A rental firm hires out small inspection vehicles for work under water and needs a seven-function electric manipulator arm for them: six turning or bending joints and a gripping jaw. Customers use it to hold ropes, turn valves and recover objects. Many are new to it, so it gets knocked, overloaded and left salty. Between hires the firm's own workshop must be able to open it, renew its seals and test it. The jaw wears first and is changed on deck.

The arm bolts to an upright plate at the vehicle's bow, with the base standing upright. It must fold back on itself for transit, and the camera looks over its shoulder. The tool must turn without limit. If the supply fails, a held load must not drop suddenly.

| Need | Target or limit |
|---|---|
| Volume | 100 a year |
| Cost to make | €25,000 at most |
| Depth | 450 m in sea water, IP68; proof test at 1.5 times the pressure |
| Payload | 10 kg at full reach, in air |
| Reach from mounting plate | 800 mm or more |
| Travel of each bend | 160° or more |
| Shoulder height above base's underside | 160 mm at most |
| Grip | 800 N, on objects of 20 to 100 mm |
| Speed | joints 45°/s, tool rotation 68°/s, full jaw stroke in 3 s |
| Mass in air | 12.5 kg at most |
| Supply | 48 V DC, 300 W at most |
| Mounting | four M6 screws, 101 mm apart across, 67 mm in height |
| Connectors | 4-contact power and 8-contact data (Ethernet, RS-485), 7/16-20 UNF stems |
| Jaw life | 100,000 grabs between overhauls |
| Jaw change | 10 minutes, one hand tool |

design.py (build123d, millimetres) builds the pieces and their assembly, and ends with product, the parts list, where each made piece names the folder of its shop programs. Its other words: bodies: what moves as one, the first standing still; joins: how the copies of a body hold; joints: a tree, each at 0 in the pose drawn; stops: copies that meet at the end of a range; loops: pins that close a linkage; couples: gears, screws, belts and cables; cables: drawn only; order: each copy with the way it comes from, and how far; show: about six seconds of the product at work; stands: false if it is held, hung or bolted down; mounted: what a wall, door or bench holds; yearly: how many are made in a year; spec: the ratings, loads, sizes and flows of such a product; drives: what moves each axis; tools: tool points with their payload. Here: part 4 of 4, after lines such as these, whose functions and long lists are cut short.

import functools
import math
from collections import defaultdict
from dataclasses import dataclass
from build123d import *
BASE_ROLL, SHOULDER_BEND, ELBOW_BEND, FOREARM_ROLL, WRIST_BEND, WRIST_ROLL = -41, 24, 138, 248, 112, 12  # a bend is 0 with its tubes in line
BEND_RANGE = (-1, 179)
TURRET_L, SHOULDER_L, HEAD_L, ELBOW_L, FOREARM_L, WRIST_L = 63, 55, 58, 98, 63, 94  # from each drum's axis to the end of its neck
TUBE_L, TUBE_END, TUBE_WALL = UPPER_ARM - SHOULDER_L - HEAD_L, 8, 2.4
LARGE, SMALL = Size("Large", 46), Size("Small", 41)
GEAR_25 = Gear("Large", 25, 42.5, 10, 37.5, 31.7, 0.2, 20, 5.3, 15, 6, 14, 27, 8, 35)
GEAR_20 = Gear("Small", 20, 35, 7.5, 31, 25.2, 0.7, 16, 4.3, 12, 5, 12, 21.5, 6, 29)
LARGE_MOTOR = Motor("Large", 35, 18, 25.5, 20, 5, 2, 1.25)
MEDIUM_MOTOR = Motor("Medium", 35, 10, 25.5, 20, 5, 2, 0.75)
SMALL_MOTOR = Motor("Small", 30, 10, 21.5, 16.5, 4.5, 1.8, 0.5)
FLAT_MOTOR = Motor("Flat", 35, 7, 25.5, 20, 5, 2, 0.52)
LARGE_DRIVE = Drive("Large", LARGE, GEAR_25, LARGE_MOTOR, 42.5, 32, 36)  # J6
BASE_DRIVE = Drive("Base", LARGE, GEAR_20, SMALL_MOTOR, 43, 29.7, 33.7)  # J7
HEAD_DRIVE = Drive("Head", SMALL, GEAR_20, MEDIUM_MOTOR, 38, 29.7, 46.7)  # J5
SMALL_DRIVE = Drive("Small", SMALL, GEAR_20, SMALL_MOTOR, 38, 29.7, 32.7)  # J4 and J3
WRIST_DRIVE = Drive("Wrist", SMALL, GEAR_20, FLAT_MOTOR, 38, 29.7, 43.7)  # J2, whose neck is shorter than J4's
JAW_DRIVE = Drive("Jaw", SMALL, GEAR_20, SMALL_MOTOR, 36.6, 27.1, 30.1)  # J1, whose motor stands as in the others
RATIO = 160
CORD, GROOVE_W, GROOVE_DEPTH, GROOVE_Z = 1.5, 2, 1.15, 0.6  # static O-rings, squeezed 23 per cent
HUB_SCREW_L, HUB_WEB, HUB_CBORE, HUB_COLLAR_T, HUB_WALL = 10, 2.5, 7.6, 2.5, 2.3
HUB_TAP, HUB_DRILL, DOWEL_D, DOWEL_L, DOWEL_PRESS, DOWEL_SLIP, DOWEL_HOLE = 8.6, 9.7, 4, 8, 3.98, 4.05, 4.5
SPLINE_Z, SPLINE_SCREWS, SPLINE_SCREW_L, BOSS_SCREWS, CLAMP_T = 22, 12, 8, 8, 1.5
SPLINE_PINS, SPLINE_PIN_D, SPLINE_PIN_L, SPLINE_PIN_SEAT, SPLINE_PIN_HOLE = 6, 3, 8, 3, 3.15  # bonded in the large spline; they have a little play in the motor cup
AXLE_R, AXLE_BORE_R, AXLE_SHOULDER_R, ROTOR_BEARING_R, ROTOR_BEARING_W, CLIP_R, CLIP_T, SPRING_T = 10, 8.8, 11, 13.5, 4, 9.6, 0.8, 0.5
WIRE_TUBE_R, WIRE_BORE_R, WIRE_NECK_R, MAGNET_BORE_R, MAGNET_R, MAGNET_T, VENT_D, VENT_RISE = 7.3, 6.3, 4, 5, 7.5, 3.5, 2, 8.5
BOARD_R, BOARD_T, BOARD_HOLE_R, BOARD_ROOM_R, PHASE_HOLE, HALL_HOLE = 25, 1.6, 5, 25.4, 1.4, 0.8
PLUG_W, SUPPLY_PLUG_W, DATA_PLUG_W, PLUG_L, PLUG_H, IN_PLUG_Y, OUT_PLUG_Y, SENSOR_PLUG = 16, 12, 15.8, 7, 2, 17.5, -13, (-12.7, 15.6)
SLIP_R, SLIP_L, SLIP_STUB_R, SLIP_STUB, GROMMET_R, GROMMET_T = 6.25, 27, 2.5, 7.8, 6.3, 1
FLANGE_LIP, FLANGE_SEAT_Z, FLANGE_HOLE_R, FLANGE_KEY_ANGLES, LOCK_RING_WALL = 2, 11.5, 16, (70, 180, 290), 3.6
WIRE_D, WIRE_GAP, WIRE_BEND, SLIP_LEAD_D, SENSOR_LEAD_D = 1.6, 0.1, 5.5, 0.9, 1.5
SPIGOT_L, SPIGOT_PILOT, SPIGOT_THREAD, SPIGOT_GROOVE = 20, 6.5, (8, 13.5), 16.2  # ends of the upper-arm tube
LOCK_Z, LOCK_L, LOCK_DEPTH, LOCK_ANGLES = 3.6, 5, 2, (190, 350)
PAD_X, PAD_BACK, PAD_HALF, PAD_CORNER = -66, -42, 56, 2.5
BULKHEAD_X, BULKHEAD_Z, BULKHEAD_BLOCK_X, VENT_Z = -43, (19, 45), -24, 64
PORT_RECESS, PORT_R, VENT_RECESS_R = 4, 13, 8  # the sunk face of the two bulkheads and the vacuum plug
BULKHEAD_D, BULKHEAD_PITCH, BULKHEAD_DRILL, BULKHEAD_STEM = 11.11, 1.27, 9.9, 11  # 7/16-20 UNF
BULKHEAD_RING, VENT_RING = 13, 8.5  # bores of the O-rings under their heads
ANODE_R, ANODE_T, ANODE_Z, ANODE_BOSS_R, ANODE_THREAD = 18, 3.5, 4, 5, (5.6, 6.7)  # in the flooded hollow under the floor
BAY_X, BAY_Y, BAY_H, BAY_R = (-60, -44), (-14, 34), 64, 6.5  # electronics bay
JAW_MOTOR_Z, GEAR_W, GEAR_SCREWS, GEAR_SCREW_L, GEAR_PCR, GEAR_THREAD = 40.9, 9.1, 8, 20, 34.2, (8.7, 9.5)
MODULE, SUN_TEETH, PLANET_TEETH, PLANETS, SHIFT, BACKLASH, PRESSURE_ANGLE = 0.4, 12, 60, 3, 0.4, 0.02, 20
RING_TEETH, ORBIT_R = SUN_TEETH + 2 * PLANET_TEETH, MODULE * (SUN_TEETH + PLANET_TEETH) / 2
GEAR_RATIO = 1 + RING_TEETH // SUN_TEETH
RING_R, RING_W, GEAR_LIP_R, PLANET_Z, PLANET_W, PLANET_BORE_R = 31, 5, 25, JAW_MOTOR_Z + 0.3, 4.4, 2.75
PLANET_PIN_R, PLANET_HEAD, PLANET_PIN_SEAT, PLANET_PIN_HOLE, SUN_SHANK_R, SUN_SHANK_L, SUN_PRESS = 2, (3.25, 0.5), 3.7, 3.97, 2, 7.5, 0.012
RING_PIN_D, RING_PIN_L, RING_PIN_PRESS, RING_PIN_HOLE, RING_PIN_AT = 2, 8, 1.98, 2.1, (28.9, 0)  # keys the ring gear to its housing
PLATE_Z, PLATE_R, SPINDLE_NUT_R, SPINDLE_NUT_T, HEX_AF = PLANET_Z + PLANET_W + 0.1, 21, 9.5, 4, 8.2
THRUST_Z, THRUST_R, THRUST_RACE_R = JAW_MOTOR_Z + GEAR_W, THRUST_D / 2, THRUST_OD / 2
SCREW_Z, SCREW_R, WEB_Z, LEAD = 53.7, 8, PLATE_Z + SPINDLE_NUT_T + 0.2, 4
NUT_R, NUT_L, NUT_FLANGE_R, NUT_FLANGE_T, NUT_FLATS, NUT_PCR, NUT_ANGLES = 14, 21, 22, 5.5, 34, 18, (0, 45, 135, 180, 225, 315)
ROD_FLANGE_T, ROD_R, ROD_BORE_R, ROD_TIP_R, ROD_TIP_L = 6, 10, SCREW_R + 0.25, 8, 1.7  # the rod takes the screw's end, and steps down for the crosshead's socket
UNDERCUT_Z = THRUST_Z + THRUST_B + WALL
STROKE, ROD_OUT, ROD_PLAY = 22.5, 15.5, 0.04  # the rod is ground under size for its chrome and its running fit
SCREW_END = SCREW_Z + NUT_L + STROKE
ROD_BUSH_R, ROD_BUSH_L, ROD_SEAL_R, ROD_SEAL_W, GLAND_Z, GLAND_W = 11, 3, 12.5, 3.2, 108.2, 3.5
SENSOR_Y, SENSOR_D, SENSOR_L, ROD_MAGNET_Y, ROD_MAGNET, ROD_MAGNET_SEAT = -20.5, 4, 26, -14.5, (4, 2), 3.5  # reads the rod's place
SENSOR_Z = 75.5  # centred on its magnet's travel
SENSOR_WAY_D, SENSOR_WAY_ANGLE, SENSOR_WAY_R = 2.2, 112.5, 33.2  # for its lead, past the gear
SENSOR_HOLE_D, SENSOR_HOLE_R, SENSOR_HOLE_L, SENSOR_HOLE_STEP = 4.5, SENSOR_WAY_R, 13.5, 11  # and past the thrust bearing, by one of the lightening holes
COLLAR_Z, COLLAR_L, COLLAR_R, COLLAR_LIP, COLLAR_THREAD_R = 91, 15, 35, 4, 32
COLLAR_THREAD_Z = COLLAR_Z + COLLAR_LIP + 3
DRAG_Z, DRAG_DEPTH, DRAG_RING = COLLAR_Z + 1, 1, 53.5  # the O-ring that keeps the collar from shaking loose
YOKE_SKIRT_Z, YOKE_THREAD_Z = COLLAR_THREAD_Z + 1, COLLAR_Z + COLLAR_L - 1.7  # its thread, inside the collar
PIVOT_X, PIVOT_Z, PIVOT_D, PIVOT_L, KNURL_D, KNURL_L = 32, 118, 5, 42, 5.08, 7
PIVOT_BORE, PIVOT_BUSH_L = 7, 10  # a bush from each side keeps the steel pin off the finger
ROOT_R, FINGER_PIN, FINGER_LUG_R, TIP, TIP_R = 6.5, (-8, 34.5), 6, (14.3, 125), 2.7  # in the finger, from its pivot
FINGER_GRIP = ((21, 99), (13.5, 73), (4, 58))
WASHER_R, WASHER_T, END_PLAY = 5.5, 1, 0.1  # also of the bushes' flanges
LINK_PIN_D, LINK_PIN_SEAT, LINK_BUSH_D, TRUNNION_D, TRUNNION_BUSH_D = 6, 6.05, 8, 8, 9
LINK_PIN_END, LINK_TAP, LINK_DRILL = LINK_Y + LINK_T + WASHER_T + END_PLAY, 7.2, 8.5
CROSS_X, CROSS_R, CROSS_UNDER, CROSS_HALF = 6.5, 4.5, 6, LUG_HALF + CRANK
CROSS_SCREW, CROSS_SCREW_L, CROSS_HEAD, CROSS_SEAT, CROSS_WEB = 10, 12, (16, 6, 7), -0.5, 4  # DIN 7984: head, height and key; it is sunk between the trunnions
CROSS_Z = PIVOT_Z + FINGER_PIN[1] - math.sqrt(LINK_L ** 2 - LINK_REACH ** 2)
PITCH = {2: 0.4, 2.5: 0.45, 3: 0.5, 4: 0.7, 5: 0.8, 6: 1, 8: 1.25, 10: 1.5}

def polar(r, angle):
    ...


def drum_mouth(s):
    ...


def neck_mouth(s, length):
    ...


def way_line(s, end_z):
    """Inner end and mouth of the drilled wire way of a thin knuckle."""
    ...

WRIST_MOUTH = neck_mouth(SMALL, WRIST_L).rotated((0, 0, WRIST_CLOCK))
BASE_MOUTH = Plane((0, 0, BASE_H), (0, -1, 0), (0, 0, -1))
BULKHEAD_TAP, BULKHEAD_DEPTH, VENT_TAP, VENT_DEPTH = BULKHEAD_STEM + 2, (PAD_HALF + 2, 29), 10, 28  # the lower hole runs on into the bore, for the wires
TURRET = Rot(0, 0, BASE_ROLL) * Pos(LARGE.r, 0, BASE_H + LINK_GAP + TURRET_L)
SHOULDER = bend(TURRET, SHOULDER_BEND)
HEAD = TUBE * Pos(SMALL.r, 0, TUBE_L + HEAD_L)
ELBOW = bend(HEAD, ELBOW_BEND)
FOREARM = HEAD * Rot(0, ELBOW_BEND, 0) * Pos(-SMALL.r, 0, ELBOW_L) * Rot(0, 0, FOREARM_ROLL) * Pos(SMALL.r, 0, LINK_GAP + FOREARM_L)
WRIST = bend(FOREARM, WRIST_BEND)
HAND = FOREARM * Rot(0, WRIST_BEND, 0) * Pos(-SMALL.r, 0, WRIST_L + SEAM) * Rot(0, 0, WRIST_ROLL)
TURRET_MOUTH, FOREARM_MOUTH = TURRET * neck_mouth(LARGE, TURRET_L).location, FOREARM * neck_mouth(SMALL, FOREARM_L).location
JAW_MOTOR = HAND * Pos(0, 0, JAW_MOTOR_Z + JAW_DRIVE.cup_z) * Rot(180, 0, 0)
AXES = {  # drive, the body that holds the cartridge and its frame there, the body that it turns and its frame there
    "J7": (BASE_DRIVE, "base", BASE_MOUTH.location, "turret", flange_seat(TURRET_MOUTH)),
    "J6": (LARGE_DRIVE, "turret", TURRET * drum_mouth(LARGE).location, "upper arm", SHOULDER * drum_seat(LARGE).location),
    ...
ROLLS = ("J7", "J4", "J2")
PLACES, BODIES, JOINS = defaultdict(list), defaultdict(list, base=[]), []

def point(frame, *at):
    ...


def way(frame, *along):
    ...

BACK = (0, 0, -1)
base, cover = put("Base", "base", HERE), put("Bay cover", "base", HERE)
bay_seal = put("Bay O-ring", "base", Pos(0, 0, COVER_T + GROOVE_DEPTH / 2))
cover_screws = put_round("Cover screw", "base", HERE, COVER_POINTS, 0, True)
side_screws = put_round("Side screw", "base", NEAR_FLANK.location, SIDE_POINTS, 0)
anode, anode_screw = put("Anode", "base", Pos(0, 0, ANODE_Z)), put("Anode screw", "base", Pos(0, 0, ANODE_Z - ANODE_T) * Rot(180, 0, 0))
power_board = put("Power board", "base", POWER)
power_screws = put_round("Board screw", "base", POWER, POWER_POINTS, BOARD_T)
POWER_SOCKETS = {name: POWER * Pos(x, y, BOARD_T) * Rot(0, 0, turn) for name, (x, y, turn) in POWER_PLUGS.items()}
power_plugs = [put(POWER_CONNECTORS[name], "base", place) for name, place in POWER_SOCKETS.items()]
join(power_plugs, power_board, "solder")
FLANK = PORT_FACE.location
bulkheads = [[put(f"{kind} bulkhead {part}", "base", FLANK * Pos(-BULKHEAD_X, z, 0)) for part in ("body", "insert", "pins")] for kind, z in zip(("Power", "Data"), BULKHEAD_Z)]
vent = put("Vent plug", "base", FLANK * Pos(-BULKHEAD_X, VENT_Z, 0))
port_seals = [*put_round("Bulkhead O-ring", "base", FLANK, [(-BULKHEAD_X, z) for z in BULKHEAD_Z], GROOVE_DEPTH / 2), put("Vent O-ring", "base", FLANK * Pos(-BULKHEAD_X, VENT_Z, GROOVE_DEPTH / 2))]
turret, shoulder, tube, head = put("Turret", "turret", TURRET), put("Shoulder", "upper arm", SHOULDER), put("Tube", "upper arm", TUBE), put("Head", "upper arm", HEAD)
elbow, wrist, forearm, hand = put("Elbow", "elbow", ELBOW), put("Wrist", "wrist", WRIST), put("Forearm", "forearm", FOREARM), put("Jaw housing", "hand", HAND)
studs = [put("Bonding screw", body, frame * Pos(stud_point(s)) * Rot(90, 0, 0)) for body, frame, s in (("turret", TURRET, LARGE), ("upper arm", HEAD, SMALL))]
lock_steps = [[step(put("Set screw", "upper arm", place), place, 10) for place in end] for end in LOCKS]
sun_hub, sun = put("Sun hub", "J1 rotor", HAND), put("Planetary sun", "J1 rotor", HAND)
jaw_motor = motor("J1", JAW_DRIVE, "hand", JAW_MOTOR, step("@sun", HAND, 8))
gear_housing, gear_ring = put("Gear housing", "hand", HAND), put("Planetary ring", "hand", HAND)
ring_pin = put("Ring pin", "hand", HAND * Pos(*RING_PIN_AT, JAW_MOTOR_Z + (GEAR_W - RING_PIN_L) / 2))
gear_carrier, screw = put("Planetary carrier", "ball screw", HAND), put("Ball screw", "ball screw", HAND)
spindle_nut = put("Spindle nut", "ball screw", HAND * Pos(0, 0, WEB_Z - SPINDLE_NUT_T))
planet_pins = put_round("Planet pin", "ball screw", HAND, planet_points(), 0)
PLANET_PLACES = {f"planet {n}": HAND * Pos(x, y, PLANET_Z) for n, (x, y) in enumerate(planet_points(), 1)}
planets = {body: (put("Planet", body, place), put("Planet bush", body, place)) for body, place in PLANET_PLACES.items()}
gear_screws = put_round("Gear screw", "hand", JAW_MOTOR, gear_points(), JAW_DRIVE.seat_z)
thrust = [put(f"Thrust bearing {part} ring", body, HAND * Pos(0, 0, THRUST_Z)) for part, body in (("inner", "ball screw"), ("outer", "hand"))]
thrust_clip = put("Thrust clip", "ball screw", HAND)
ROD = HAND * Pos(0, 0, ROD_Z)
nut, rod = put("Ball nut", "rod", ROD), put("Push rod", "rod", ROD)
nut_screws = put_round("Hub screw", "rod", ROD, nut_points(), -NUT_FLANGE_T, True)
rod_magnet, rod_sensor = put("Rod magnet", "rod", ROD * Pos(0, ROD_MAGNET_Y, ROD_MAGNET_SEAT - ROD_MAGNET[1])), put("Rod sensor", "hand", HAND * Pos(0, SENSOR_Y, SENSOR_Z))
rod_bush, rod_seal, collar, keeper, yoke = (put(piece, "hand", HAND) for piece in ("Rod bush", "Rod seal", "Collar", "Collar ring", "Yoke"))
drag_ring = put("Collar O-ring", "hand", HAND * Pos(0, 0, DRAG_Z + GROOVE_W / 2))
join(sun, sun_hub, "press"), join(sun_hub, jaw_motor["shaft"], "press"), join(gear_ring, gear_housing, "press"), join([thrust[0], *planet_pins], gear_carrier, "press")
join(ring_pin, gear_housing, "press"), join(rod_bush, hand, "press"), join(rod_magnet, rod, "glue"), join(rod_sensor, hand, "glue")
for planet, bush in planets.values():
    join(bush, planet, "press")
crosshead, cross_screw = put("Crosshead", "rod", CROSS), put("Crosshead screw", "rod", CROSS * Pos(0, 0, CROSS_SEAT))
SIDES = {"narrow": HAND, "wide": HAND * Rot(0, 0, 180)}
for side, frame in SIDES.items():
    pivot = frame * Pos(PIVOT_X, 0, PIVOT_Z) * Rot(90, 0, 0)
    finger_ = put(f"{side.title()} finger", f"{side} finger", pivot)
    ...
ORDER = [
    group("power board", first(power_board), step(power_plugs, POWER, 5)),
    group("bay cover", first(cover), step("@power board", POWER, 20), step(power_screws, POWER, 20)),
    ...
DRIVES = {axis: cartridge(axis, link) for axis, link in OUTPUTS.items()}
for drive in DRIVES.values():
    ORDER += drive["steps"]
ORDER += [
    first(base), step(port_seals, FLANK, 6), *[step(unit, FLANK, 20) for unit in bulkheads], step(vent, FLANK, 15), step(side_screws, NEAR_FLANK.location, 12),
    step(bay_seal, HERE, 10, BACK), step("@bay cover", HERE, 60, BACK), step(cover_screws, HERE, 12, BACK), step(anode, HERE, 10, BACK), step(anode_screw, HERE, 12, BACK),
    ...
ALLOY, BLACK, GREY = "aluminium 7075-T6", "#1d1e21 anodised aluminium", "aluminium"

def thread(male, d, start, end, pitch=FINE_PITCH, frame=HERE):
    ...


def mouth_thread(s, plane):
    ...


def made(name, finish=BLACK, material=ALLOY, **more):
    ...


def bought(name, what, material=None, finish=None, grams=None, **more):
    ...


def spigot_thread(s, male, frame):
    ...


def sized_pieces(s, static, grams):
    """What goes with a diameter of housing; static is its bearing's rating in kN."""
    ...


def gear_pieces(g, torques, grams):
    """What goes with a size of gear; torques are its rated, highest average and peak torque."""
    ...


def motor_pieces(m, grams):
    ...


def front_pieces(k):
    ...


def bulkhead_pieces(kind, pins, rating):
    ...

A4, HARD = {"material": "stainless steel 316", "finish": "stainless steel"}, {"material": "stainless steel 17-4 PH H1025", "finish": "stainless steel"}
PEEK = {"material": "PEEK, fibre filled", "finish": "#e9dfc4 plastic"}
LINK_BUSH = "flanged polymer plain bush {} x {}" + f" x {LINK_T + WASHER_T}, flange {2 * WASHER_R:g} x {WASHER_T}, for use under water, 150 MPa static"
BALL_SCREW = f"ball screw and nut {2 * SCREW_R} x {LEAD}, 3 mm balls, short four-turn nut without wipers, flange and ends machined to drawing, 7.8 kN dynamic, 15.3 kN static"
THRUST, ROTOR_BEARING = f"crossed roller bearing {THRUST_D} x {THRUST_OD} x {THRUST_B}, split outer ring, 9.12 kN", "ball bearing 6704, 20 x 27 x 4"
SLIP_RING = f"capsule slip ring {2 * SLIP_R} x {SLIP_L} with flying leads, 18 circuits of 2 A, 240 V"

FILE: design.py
CASE_STEEL, TOUGH_STEEL = "case-hardening steel 16MnCr5", "alloy steel 42CrMo4"
PIECES = {
    **made("Base", threads=[mouth_thread(LARGE, BASE_MOUTH), *[thread(False, BULKHEAD_D, 0, -BULKHEAD_TAP, BULKHEAD_PITCH, FLANK * Pos(-BULKHEAD_X, z, 0)) for z in BULKHEAD_Z]]),
    **made("Turret", threads=[mouth_thread(LARGE, drum_mouth(LARGE)), mouth_thread(LARGE, neck_mouth(LARGE, TURRET_L))]),
    **made("Shoulder", threads=[spigot_thread(LARGE, True, neck_mouth(LARGE, SHOULDER_L).location)]),
    **made("Tube", threads=[spigot_thread(LARGE, False, Rot(180, 0, 0)), spigot_thread(SMALL, False, Pos(0, 0, TUBE_L))]),
    **made("Head", threads=[mouth_thread(SMALL, drum_mouth(SMALL)), spigot_thread(SMALL, True, neck_mouth(SMALL, HEAD_L).location)]),
    **made("Elbow", threads=[mouth_thread(SMALL, neck_mouth(SMALL, ELBOW_L))]),
    **made("Forearm", threads=[mouth_thread(SMALL, drum_mouth(SMALL)), mouth_thread(SMALL, neck_mouth(SMALL, FOREARM_L))]),
    **made("Wrist", threads=[mouth_thread(SMALL, WRIST_MOUTH)]), **made("Wrist wire tube", GREY),
    **made("Jaw housing", threads=[mouth_thread(SMALL, Plane.XY.offset(FLANGE_LIP))]),
    **made("Collar", threads=[thread(False, 2 * COLLAR_THREAD_R, COLLAR_THREAD_Z, COLLAR_Z + COLLAR_L)]),
    **made("Yoke", threads=[thread(True, 2 * COLLAR_THREAD_R, YOKE_SKIRT_Z, YOKE_THREAD_Z)]),
    **made("Bay cover"), **made("Narrow finger"), **made("Wide finger"), **made("Link"), **made("Crosshead"),
    **made("Push rod", "chrome", "stainless steel 316"),  # from strain-hardened bar, ASTM A276 condition S
    **made("Driver board", "green", "FR4"), **made("Power board", "green", "FR4"),
    **made("Gear housing", GREY), **made("Sun hub", GREY), **made("Planetary ring", "steel", TOUGH_STEEL), **made("Planetary carrier", GREY),
    **made("Planetary sun", "steel", CASE_STEEL), **made("Planet", "steel", CASE_STEEL), **made("Planet pin", "ground steel", CASE_STEEL),
    **{name: entry for k in (LARGE_DRIVE, BASE_DRIVE, HEAD_DRIVE, SMALL_DRIVE, WRIST_DRIVE, JAW_DRIVE) for name, entry in made(f"{k.name} motor cup", GREY).items()},
    **front_pieces(LARGE_DRIVE), **front_pieces(BASE_DRIVE), **front_pieces(SMALL_DRIVE),
    **sized_pieces(LARGE, 13.6, (53, 55)), **sized_pieces(SMALL, 11.7, (46, 48)),
    **gear_pieces(GEAR_25, (87, 140, 229), (210, 84, 86)), **gear_pieces(GEAR_20, (52, 64, 120), (95, 50, 45)),
    **motor_pieces(LARGE_MOTOR, (161, 110, 113)), **motor_pieces(MEDIUM_MOTOR, (89, 103, 72)), **motor_pieces(SMALL_MOTOR, (68, 70, 54)), **motor_pieces(FLAT_MOTOR, (62, 100, 57)),
    **bought("Rotor bearing inner ring", ROTOR_BEARING, "bearing steel", "ground steel", 2.9), **bought("Rotor bearing outer ring", ROTOR_BEARING, "bearing steel", "ground steel", 2.9),
    **bought("Rotor spring", f"wave spring washer for a 20 shaft, 1.2 free, 25 N at {SPRING_T}", "spring steel", "steel", 0.1, flexible=True),
    **bought("Rotor clip", "flat-wire snap ring for a 20 shaft", "spring steel", "steel", 0.5, flexible=True),
    **bought("Thrust clip", "shaft circlip DIN 471 35 x 1.5, groove 33 x 1.6", "spring steel", "blackened spring steel", 4.1, flexible=True),
    **bought("Collar ring", "two-turn spiral retaining ring for a 56 shaft, with a removal notch", "stainless spring steel 301", "stainless steel", 5, flexible=True),
    **bought("Input screw", "ISO10642 M2.5x8"), **bought("Dowel", f"ISO2338 {DOWEL_D}x{DOWEL_L}"), **bought("Board screw", "ISO4762 M2x6"), **bought("Hub screw", f"ISO4762 M4x{HUB_SCREW_L}"),
    **bought("Small spline screw", f"ISO10642 M3x{SPLINE_SCREW_L}"), **bought("Spline pin", f"ISO2338 {SPLINE_PIN_D}x{SPLINE_PIN_L}"), **bought("Spindle nut", "ISO4035 M8x1"),
    **bought("Anode", f"zinc disc anode {2 * ANODE_R} x {ANODE_T}", "zinc", "zinc", 24), **bought("Anode screw", "ISO10642 M4x8", **A4),
    **bought("Ring pin", f"ISO2338 {RING_PIN_D}x{RING_PIN_L}"), **bought("Gear screw", f"ISO4762 M2.5x{GEAR_SCREW_L}"), **bought("Cover screw", "ISO10642 M3x8", **A4), **bought("Side screw", "ISO10642 M3x6", **A4),
    **bought("Bonding screw", "ISO7380 M4x6", **A4),
    **bought("Crosshead screw", f"low-head socket cap screw DIN 7984 M{CROSS_SCREW} x {CROSS_SCREW_L}", **A4, grams=14, threads=[thread(True, CROSS_SCREW, 0, -CROSS_SCREW_L, PITCH[CROSS_SCREW])]),
    **bought("Set screw", f"ISO4026 M4x{LOCK_L}", "stainless steel 316", "blackened steel"), **bought("Pivot pin", f"hardened pin {PIVOT_D} x {PIVOT_L} with a straight knurl at one end", **HARD, grams=6.4),
    **bought("Link pin", f"hardened hinge pin {LINK_PIN_D} x {2 * LINK_PIN_END:g}, tapped M4 at both ends", **HARD, grams=3.8,
             threads=[thread(False, 4, end * LINK_PIN_END, end * (LINK_PIN_END - LINK_TAP), PITCH[4]) for end in (-1, 1)]),
    **bought("Link washer", f"polymer thrust washer {LINK_PIN_D} x {2 * WASHER_R:g} x {WASHER_T}", **PEEK, grams=0.1), **bought("Link screw", "ISO7380 M4x6", **A4),
    **bought("Vent plug", "vacuum test plug M8 with O-ring groove", **A4, grams=5, threads=[thread(True, 8, 0, -8, PITCH[8])]),
    **bought("Link bush", LINK_BUSH.format(LINK_PIN_D, LINK_BUSH_D), **PEEK, grams=0.25), **bought("Trunnion bush", LINK_BUSH.format(TRUNNION_D, TRUNNION_BUSH_D), **PEEK, grams=0.16),
    **bought("Pivot bush", f"polymer plain bush {PIVOT_D} x {PIVOT_BORE} x {PIVOT_BUSH_L}, for use under water, 150 MPa static", **PEEK, grams=0.27),
    **bought("Pivot washer", "thrust washer 5 x 11 x 1.3", "acetal (POM)", "white plastic", 0.15),
    **bought("Harness connector", "latching keyed wire-to-board connector with plug, 6-way, 2 mm, 6.5 A a pin", "PA6-GF30 V0", "black plastic", 0.6),
    **bought("Supply connector", "latching keyed wire-to-board connector with plug, 4-way, 2 mm, 6.5 A a pin", "PA6-GF30 V0", "black plastic", 0.45),
    **bought("Data connector", "latching keyed wire-to-board connector with plug, 8-way, 1.5 mm, 3 A a pin", "PA6-GF30 V0", "black plastic", 0.55),
    **bought("Encoder ring", f"absolute encoder magnet ring {2 * MAGNET_BORE_R} x {2 * MAGNET_R:g} x {MAGNET_T}, N45SH, magnetised across its diameter", "sintered neodymium", "nickel", 2.6),
    **bought("Slip ring stator", SLIP_RING, "PBT-GF30", "black plastic", 6), **bought("Slip ring rotor", SLIP_RING, "PBT-GF30", "gold", 3),
    **bought("Slip ring grommet", f"rubber grommet for a {2 * BOARD_HOLE_R} hole in a {BOARD_T} panel, bore {2 * SLIP_STUB_R - 0.2:g}", "rubber NBR", "black rubber", 0.4),
    **bought("Rod magnet", "MAGNET {}x{}".format(*ROD_MAGNET)),
    **bought("Rod sensor", f"magnetic linear position sensor, round {SENSOR_D} x {SENSOR_L}, 24 range, absolute, 3.3 V, analogue, with lead", "PA6-GF30", "black plastic", 1),
    **bought("Bay O-ring", "O-ring 41 x 1.5, laid in an oblong groove", "rubber NBR", "black rubber", 0.3),
    **bought("Bulkhead O-ring", f"ORING {BULKHEAD_RING}x{CORD}", "rubber NBR"), **bought("Vent O-ring", f"ORING {VENT_RING}x{CORD}", "rubber NBR"),
    **bought("Collar O-ring", f"ORING {DRAG_RING}x{CORD}", "rubber NBR"),
    **bulkhead_pieces("Power", 4, "20 A"), **bulkhead_pieces("Data", 8, "Ethernet"),
    **bought("Planet bush", f"wrapped plain bush {2 * PLANET_PIN_R} x {2 * PLANET_BORE_R} x 4", "PTFE-lined bronze", "bronze", 0.35),
    **bought("Thrust bearing inner ring", THRUST, "bearing steel", "ground steel", 54), **bought("Thrust bearing outer ring", THRUST, "bearing steel", "ground steel", 76),
    **bought("Ball screw", BALL_SCREW, "bearing steel", "bright steel", 59.6, threads=[thread(True, 2 * SCREW_R, SCREW_Z, SCREW_END, LEAD), thread(True, 8, PLATE_Z + 0.2, WEB_Z + 0.5)]),
    **bought("Ball nut", BALL_SCREW, "bearing steel", "grey steel", 88.1, threads=[thread(False, 2 * SCREW_R, -NUT_L, 0, LEAD)]),
    **bought("Rod bush", f"wrapped plain bush {2 * ROD_R} x {2 * ROD_BUSH_R} x {ROD_BUSH_L}", "PTFE-lined bronze", "bronze", 1.8),
    **bought("Rod seal", f"U-cup rod seal {2 * ROD_R} x {2 * ROD_SEAL_R:g} x {ROD_SEAL_W}, 70 bar, for sea water", "rubber NBR", "black rubber", 0.7),
}


def hinge(name, on, moves, frame, axis=(0, 0, 1), **more):
    return {"name": name, "type": "hinge", "on": on, "moves": moves, "at": point(frame, 0, 0, 0), "axis": way(frame, *axis), **more}


BENDS = {"J6": SHOULDER_BEND, "J5": ELBOW_BEND, "J3": WRIST_BEND}
JOINTS, COUPLES = [], []
for axis, (k, body, fixed, out, _) in AXES.items():
    JOINTS.append(hinge(axis, body, out, fixed, BACK) if axis in ROLLS else hinge(axis, body, out, fixed, range=[limit - BENDS[axis] for limit in BEND_RANGE]))
    JOINTS.append(hinge(f"{axis} rotor", body, f"{axis} rotor", fixed * Pos(0, 0, k.stack_z), BACK if axis in ROLLS else (0, 0, 1)))
    COUPLES.append({"follows": f"{axis} rotor", "drive": axis, "ratio": -RATIO, "between": [DRIVES[axis]["disc"], DRIVES[axis]["flex"]], "unit": True})
JOINTS += [{"name": "J1", "type": "slide", "on": "hand", "moves": "rod", "at": point(ROD, 0, 0, 0), "axis": way(HAND, 0, 0, 1), "range": [-ROD_OUT, STROKE - ROD_OUT]},
           hinge("ball screw", "hand", "ball screw", HAND * Pos(0, 0, THRUST_Z)), hinge("J1 rotor", "hand", "J1 rotor", HAND * Pos(0, 0, JAW_MOTOR_Z))]
COUPLES += [{"follows": "ball screw", "drive": "J1", "ratio": -360 / LEAD, "between": [screw, nut], "unit": True},
            {"follows": "J1 rotor", "drive": "ball screw", "ratio": GEAR_RATIO, "between": [sun, planets["planet 1"][0]], "planet": True}]
for body, (planet, _) in planets.items():
    JOINTS.append(hinge(body, "ball screw", body, PLANET_PLACES[body]))
    COUPLES.append({"follows": body, "drive": "ball screw", "ratio": -RING_TEETH / PLANET_TEETH, "between": [planet, gear_ring], "planet": True})
LOOPS = []

for side, frame in SIDES.items():
    JOINTS += [hinge(f"{side} finger", "hand", f"{side} finger", frame * Pos(PIVOT_X, 0, PIVOT_Z), (0, 1, 0)), hinge(f"{side} links", "rod", f"{side} links", frame * Pos(CROSS_X, 0, CROSS_Z), (0, 1, 0))]
    LOOPS.append({"between": [f"{side} links", f"{side} finger"], "at": point(frame, PIVOT_X + FINGER_PIN[0], 0, PIVOT_Z + FINGER_PIN[1]), "axis": way(frame, 0, 1, 0)})

# Rated: motor torque x 160 x 0.65, within the reducer's highest average torque; on the jaw, torque x 12 x 0.95 on a 4 mm lead at 0.9.
# With 10 kg at full reach in air, J6, J5 and J3 hold about 105, 58 and 35 N m. At 45 bar a PTFE seal drags 2.5 to 3.5 N m, which buoyancy more than makes up.
# The jaw's 800 N grip takes 2.2 to 6.2 kN on the rod; the controller reads the rod's place and limits the force to suit.
# The bends end where the controller stops them, and it also keeps the jaw off the arm.
# The drives give way to a knock and have no brakes: when the supply goes the drivers short their phases, so that a loaded arm sinks slowly and feeds nothing back.
RATINGS = {LARGE_MOTOR: {"rated": 130, "peak": 200}, MEDIUM_MOTOR: {"rated": 64, "peak": 120}, SMALL_MOTOR: {"rated": 52, "peak": 120}, FLAT_MOTOR: {"rated": 52, "peak": 120}}
JAW_RATING = {"rated": 8000, "peak": 10000}


def spot(frame, *at):
    return (frame * Pos(*at)).position


def harness(colours, start, end, *corners, d=WIRE_D):
    """Wires side by side from the frame start to the frame end, lying along their x; a corner is (body, point, bend radius)."""
    side, stations = Vector(way(start, 1, 0, 0)), []
    for k, (body, at, radius) in enumerate(corners):
        come = (at - corners[k - 1][1] if k else corners[1][1] - at).normalized()
        go = (corners[k + 1][1] - at).normalized() if k + 1 < len(corners) else come
        turn = come.get_angle(go)
        reach = radius * math.tan(math.radians(turn / 2))
        stations.append([body, at - come * reach, come, side])
        if turn > 0.1:
            side = side.rotate(Axis((0, 0, 0), come.cross(go)), turn)
            stations.append([body, at + go * reach, go, side])
    twist = (side.get_signed_angle(Vector(way(end, 1, 0, 0)), stations[-1][2]) + 90) % 180 - 90
    longest = max(range(1, len(stations)), key=lambda k: (stations[k][1] - stations[k - 1][1]).length)
    for station in stations[longest:]:
        station[3] = station[3].rotate(Axis((0, 0, 0), station[2]), twist)
    return [{"d": d, "finish": f"{colour} plastic",
             "through": [[body, [round(v, 2) for v in at + across * (k - (len(colours) - 1) / 2) * (d + WIRE_GAP)], [round(v, 4) for v in heading]] for body, at, heading, across in stations]}
            for k, colour in enumerate(colours)]


BUS, MOUTH_Y, WIRE_H, WIDE_BEND = ("red", "yellow", "black"), PLUG_L / 2, 1.1, WIRE_BEND + WIRE_D + WIRE_GAP
UNDER_BOARD = -BOARD_T - 0.4  # the wires cross a motor's end turns at this height, and rise to the board's top


def board_top(axis):
    k, body, fixed = AXES[axis][:3]
    return body, fixed * Pos(0, 0, k.board_z + BOARD_T)


def slip_leads(axis):
    """From the slip ring's rotor in a loop to the inner plug."""
    k, (body, top), r = AXES[axis][0], board_top(axis), 3
    stub, crest = k.slip_z + SLIP_STUB - k.board_z - BOARD_T, WIRE_H + 2 * r + 0.1
    corners = ((0, stub), (0, crest), (-2 * r - 0.1, crest), (-2 * r - 0.1, WIRE_H), (OUT_PLUG_Y + MOUTH_Y, WIRE_H))
    return harness(BUS, top, top, *[(body, spot(top, 0, y, z), r) for y, z in corners], d=SLIP_LEAD_D)


def out_of_roll(axis):
    """From the slip ring's capsule down the wire tube."""
    k, _, _, out, moving = AXES[axis]
    return moving, [(out, spot(moving, 0, 0, k.slip_z - SLIP_L), 0)]


def out_of_bend(axis, link, end_z, leave_z):
    """From the inner plug down the wire tube, which gives the wires length to twist, and by the wire way into the neck."""
    k, body, fixed, out, moving = AXES[axis]
    top, (inner, mouth) = board_top(axis)[1], way_line(k.size, end_z)
    leave = inner + (mouth - inner) * ((leave_z - inner.Z) / (end_z - inner.Z))
    return top, [(body, spot(top, 0, OUT_PLUG_Y + MOUTH_Y, WIRE_H), 0), (body, spot(top, 0, 0, WIRE_H), WIRE_BEND), (out, spot(link, 0, inner.Y, 0), WIDE_BEND),
                 (out, spot(link, *inner), WIDE_BEND), (out, spot(link, *leave), WIDE_BEND)]


def into_drum(axis, link, start_z):
    """Up a neck, through its window and behind the stator to the outer plug."""
    s, (body, top) = AXES[axis][0].size, board_top(axis)
    turn = spot(top, 0, s.r - 1, UNDER_BOARD)
    x, y, _ = (link.inverse() * Pos(turn)).position
    return top, [(body, spot(link, x, y, start_z), WIDE_BEND), (body, turn, WIDE_BEND), (body, spot(top, 0, 31.4, UNDER_BOARD), WIRE_BEND), (body, spot(top, 0, 28, WIRE_H), WIRE_BEND),
                 (body, spot(top, 0, IN_PLUG_Y + MOUTH_Y, WIRE_H), 0)]


def into_neck(axis):
    body, top = board_top(axis)
    return top, [(body, spot(top, 0, 29, WIRE_H), WIRE_BEND), (body, spot(top, 0, IN_PLUG_Y + MOUTH_Y, WIRE_H), 0)]


def bus(leaving, arriving, *between):
    return harness(BUS, leaving[0], arriving[0], *leaving[1], *between, *arriving[1])


def pigtail(colours, z, socket):
    """From a bulkhead's stem to the power board."""
    stem, plug = FLANK * Pos(-BULKHEAD_X, z, 0) * Rot(0, 0, 90), POWER_SOCKETS[socket]
    corners = (spot(stem, 0, 0, -BULKHEAD_STEM), spot(stem, 0, 0, BAY_Y[1] - 3 - PAD_HALF + PORT_RECESS), spot(plug, 0, MOUTH_Y + 3.5, WIRE_H), spot(plug, 0, MOUTH_Y, WIRE_H))
    return harness(colours, stem, plug, *[("base", at, WIDE_BEND) for at in corners])


def sensor_lead():
    """From the rod sensor past thrust bearing, gear and motor to its socket."""
    (x, y), inward = polar(SENSOR_WAY_R, SENSOR_WAY_ANGLE), polar(SENSOR_HOLE_R - (SENSOR_HOLE_D - SENSOR_LEAD_D) / 2, -SENSOR_WAY_ANGLE)
    corners = (spot(HAND, 0, SENSOR_Y, SENSOR_Z), spot(HAND, 0, SENSOR_Y, SENSOR_Z - 4.5), spot(HAND, *inward, UNDERCUT_Z + 4), spot(HAND, x, -y, THRUST_Z + 1), spot(J1_TOP, x, y, -3),
               spot(J1_TOP, x, y - 5.5, 0.8), spot(J1_TOP, x, SENSOR_PLUG[1] + 2.3, 0.8))
    return harness(("grey",), HAND, J1_TOP, *[("hand", at, 3 * SENSOR_LEAD_D + 0.1) for at in corners], d=SENSOR_LEAD_D)


ARM_PLUG, J7_TOP, J1_TOP = POWER_SOCKETS["arm"], board_top("J7")[1], JAW_MOTOR * Pos(0, 0, JAW_DRIVE.board_z + BOARD_T)
# Supply: 20 to 48 V DC from the vehicle's battery, which takes back what the motors regenerate; the vehicle cuts it for an emergency stop.
#   VBUS    power bulkhead, four wires -> power board (15 A fuse; surge clamp, which blows it on reversed polarity) -> red and black bus wires, 0.8 mm2
#           The drivers together draw 12.5 A at most, which is 300 W from 24 V up; plugs carry 13 A, and seven rings of a slip ring 14 A for each pole.
#   3.3 V   a step-down converter on each board, 0.6 A, for its controller, transceivers, Hall sensors and encoder
#   data    data bulkhead, two Ethernet pairs and an RS-485 pair -> power board (isolating transformer; surge clamp on RS-485) -> CAN on the yellow twisted pair
# The bus runs from driver board to driver board, J7 to J1, through the slip rings of J7, J4 and J2. Each motor's three phases (13 A peak), five Hall leads and
# winding thermistor are soldered into the board on its cup. That board reads the joint's encoder ring; J1's reads the rod sensor, by the grey lead. There are no brakes and no fans.
# The spare socket on J1's board takes the bus terminator
# A twisted pair or a group of slip ring leads is drawn as one wire, a bus wire feeds two pins of its plug, and the two RS-232 contacts aren't wired
# Each bus run is drawn taut; 80 mm more lie coiled in the neck, so that a cartridge can be drawn out and unplugged
CABLES = [
    *pigtail(("red", "red", "black", "black"), BULKHEAD_Z[0], "supply"), *pigtail(("orange", "green", "blue"), BULKHEAD_Z[1], "data"),
    *harness(BUS, ARM_PLUG, J7_TOP, ("base", spot(ARM_PLUG, 0, MOUTH_Y, WIRE_H), 0), ("base", spot(ARM_PLUG, 0, MOUTH_Y + WIRE_BEND + 0.2, WIRE_H), WIRE_BEND),
             ("base", spot(J7_TOP, 0, 37, WIRE_H + 4), WIRE_BEND), ("base", spot(J7_TOP, 0, 30, WIRE_H), WIRE_BEND), ("base", spot(J7_TOP, 0, IN_PLUG_Y + MOUTH_Y, WIRE_H), 0)),
    *[lead for axis in ROLLS for lead in slip_leads(axis)],
    *bus(out_of_roll("J7"), into_drum("J6", TURRET, 18 - TURRET_L), ("turret", spot(TURRET_MOUTH, 0, 0, 13), WIDE_BEND)),
    *bus(out_of_bend("J6", SHOULDER, -SHOULDER_L - SPIGOT_L, -SHOULDER_L - SPIGOT_L), into_drum("J5", HEAD, -HEAD_L - SPIGOT_L)),
    *bus(out_of_bend("J5", ELBOW, -ELBOW_L, -37), into_neck("J4")),
    *bus(out_of_roll("J4"), into_drum("J3", FOREARM, 18 - FOREARM_L), ("forearm", spot(FOREARM_MOUTH, 0, 0, 13), WIDE_BEND)),
    *bus(out_of_bend("J3", WRIST, -WRIST_L, -37), into_neck("J2")),
    *bus(out_of_roll("J2"), (J1_TOP, [("hand", spot(J1_TOP, 0, 0, WIRE_H), WIRE_BEND), ("hand", spot(J1_TOP, 0, OUT_PLUG_Y + MOUTH_Y, WIRE_H), 0)])),
    *sensor_lead(),
]
product = {
    "name": "Seven-function electric subsea manipulator arm",
    "yearly": 100,
    "pieces": PIECES,
    "bodies": BODIES,
    "joins": JOINS,
    "joints": JOINTS,
    "loops": LOOPS,
    "couples": COUPLES,
    # The rod's stroke ends at these stops; closing, the narrow tines pass between the wide ones until the teeth grip a thin rope.
    "stops": [{"joint": "J1", "at": -ROD_OUT, "between": [nut, gear_carrier]}, {"joint": "J1", "at": STROKE - ROD_OUT, "between": [rod, hand]}],
    "drives": [*[{"joint": axis, "by": [drive["stack"], drive["magnets"]], **RATINGS[AXES[axis][0].motor], "speed": 68 if axis == "J2" else 45, "brake": False} for axis, drive in DRIVES.items()],
               {"joint": "J1", "by": [jaw_motor["stack"], jaw_motor["magnets"]], **JAW_RATING, "speed": STROKE / 3, "brake": False}],
    "tools": [{"on": yoke, "at": point(HAND, 0, 0, PIVOT_Z + FINGER_GRIP[0][1]), "payload_kg": 10}],
    "cables": CABLES,
    "order": ORDER,
    "stands": False,
    "mounted": [base],
    "show": [{"move": {"J7": 20, "J6": 30, "J5": -75, "J4": -67, "J3": -80, "J1": STROKE - ROD_OUT}, "seconds": 2},
             {"move": {"J1": 2 - ROD_OUT}, "seconds": 0.8},
             {"move": {"J2": 180}, "seconds": 1.2},
             {"move": {"J7": -50, "J6": -10, "J5": -40, "J4": 0, "J3": -40}, "seconds": 1.6},
             {"move": {"J7": 0, "J6": 0, "J5": 0, "J3": 0, "J2": 0, "J1": 0}, "seconds": 1.4}],
    "spec": {"grams": 9500, "volts": 48, "watts": 300, "ip": 68, "mates": [[base, "M6"]],
             "work": [{"drive": "J1", "by": "motor", "out": "narrow finger", "travel": 25, "newtons": 800 * FINGER_GRIP[0][1], "rated": JAW_RATING["rated"]}]},
}
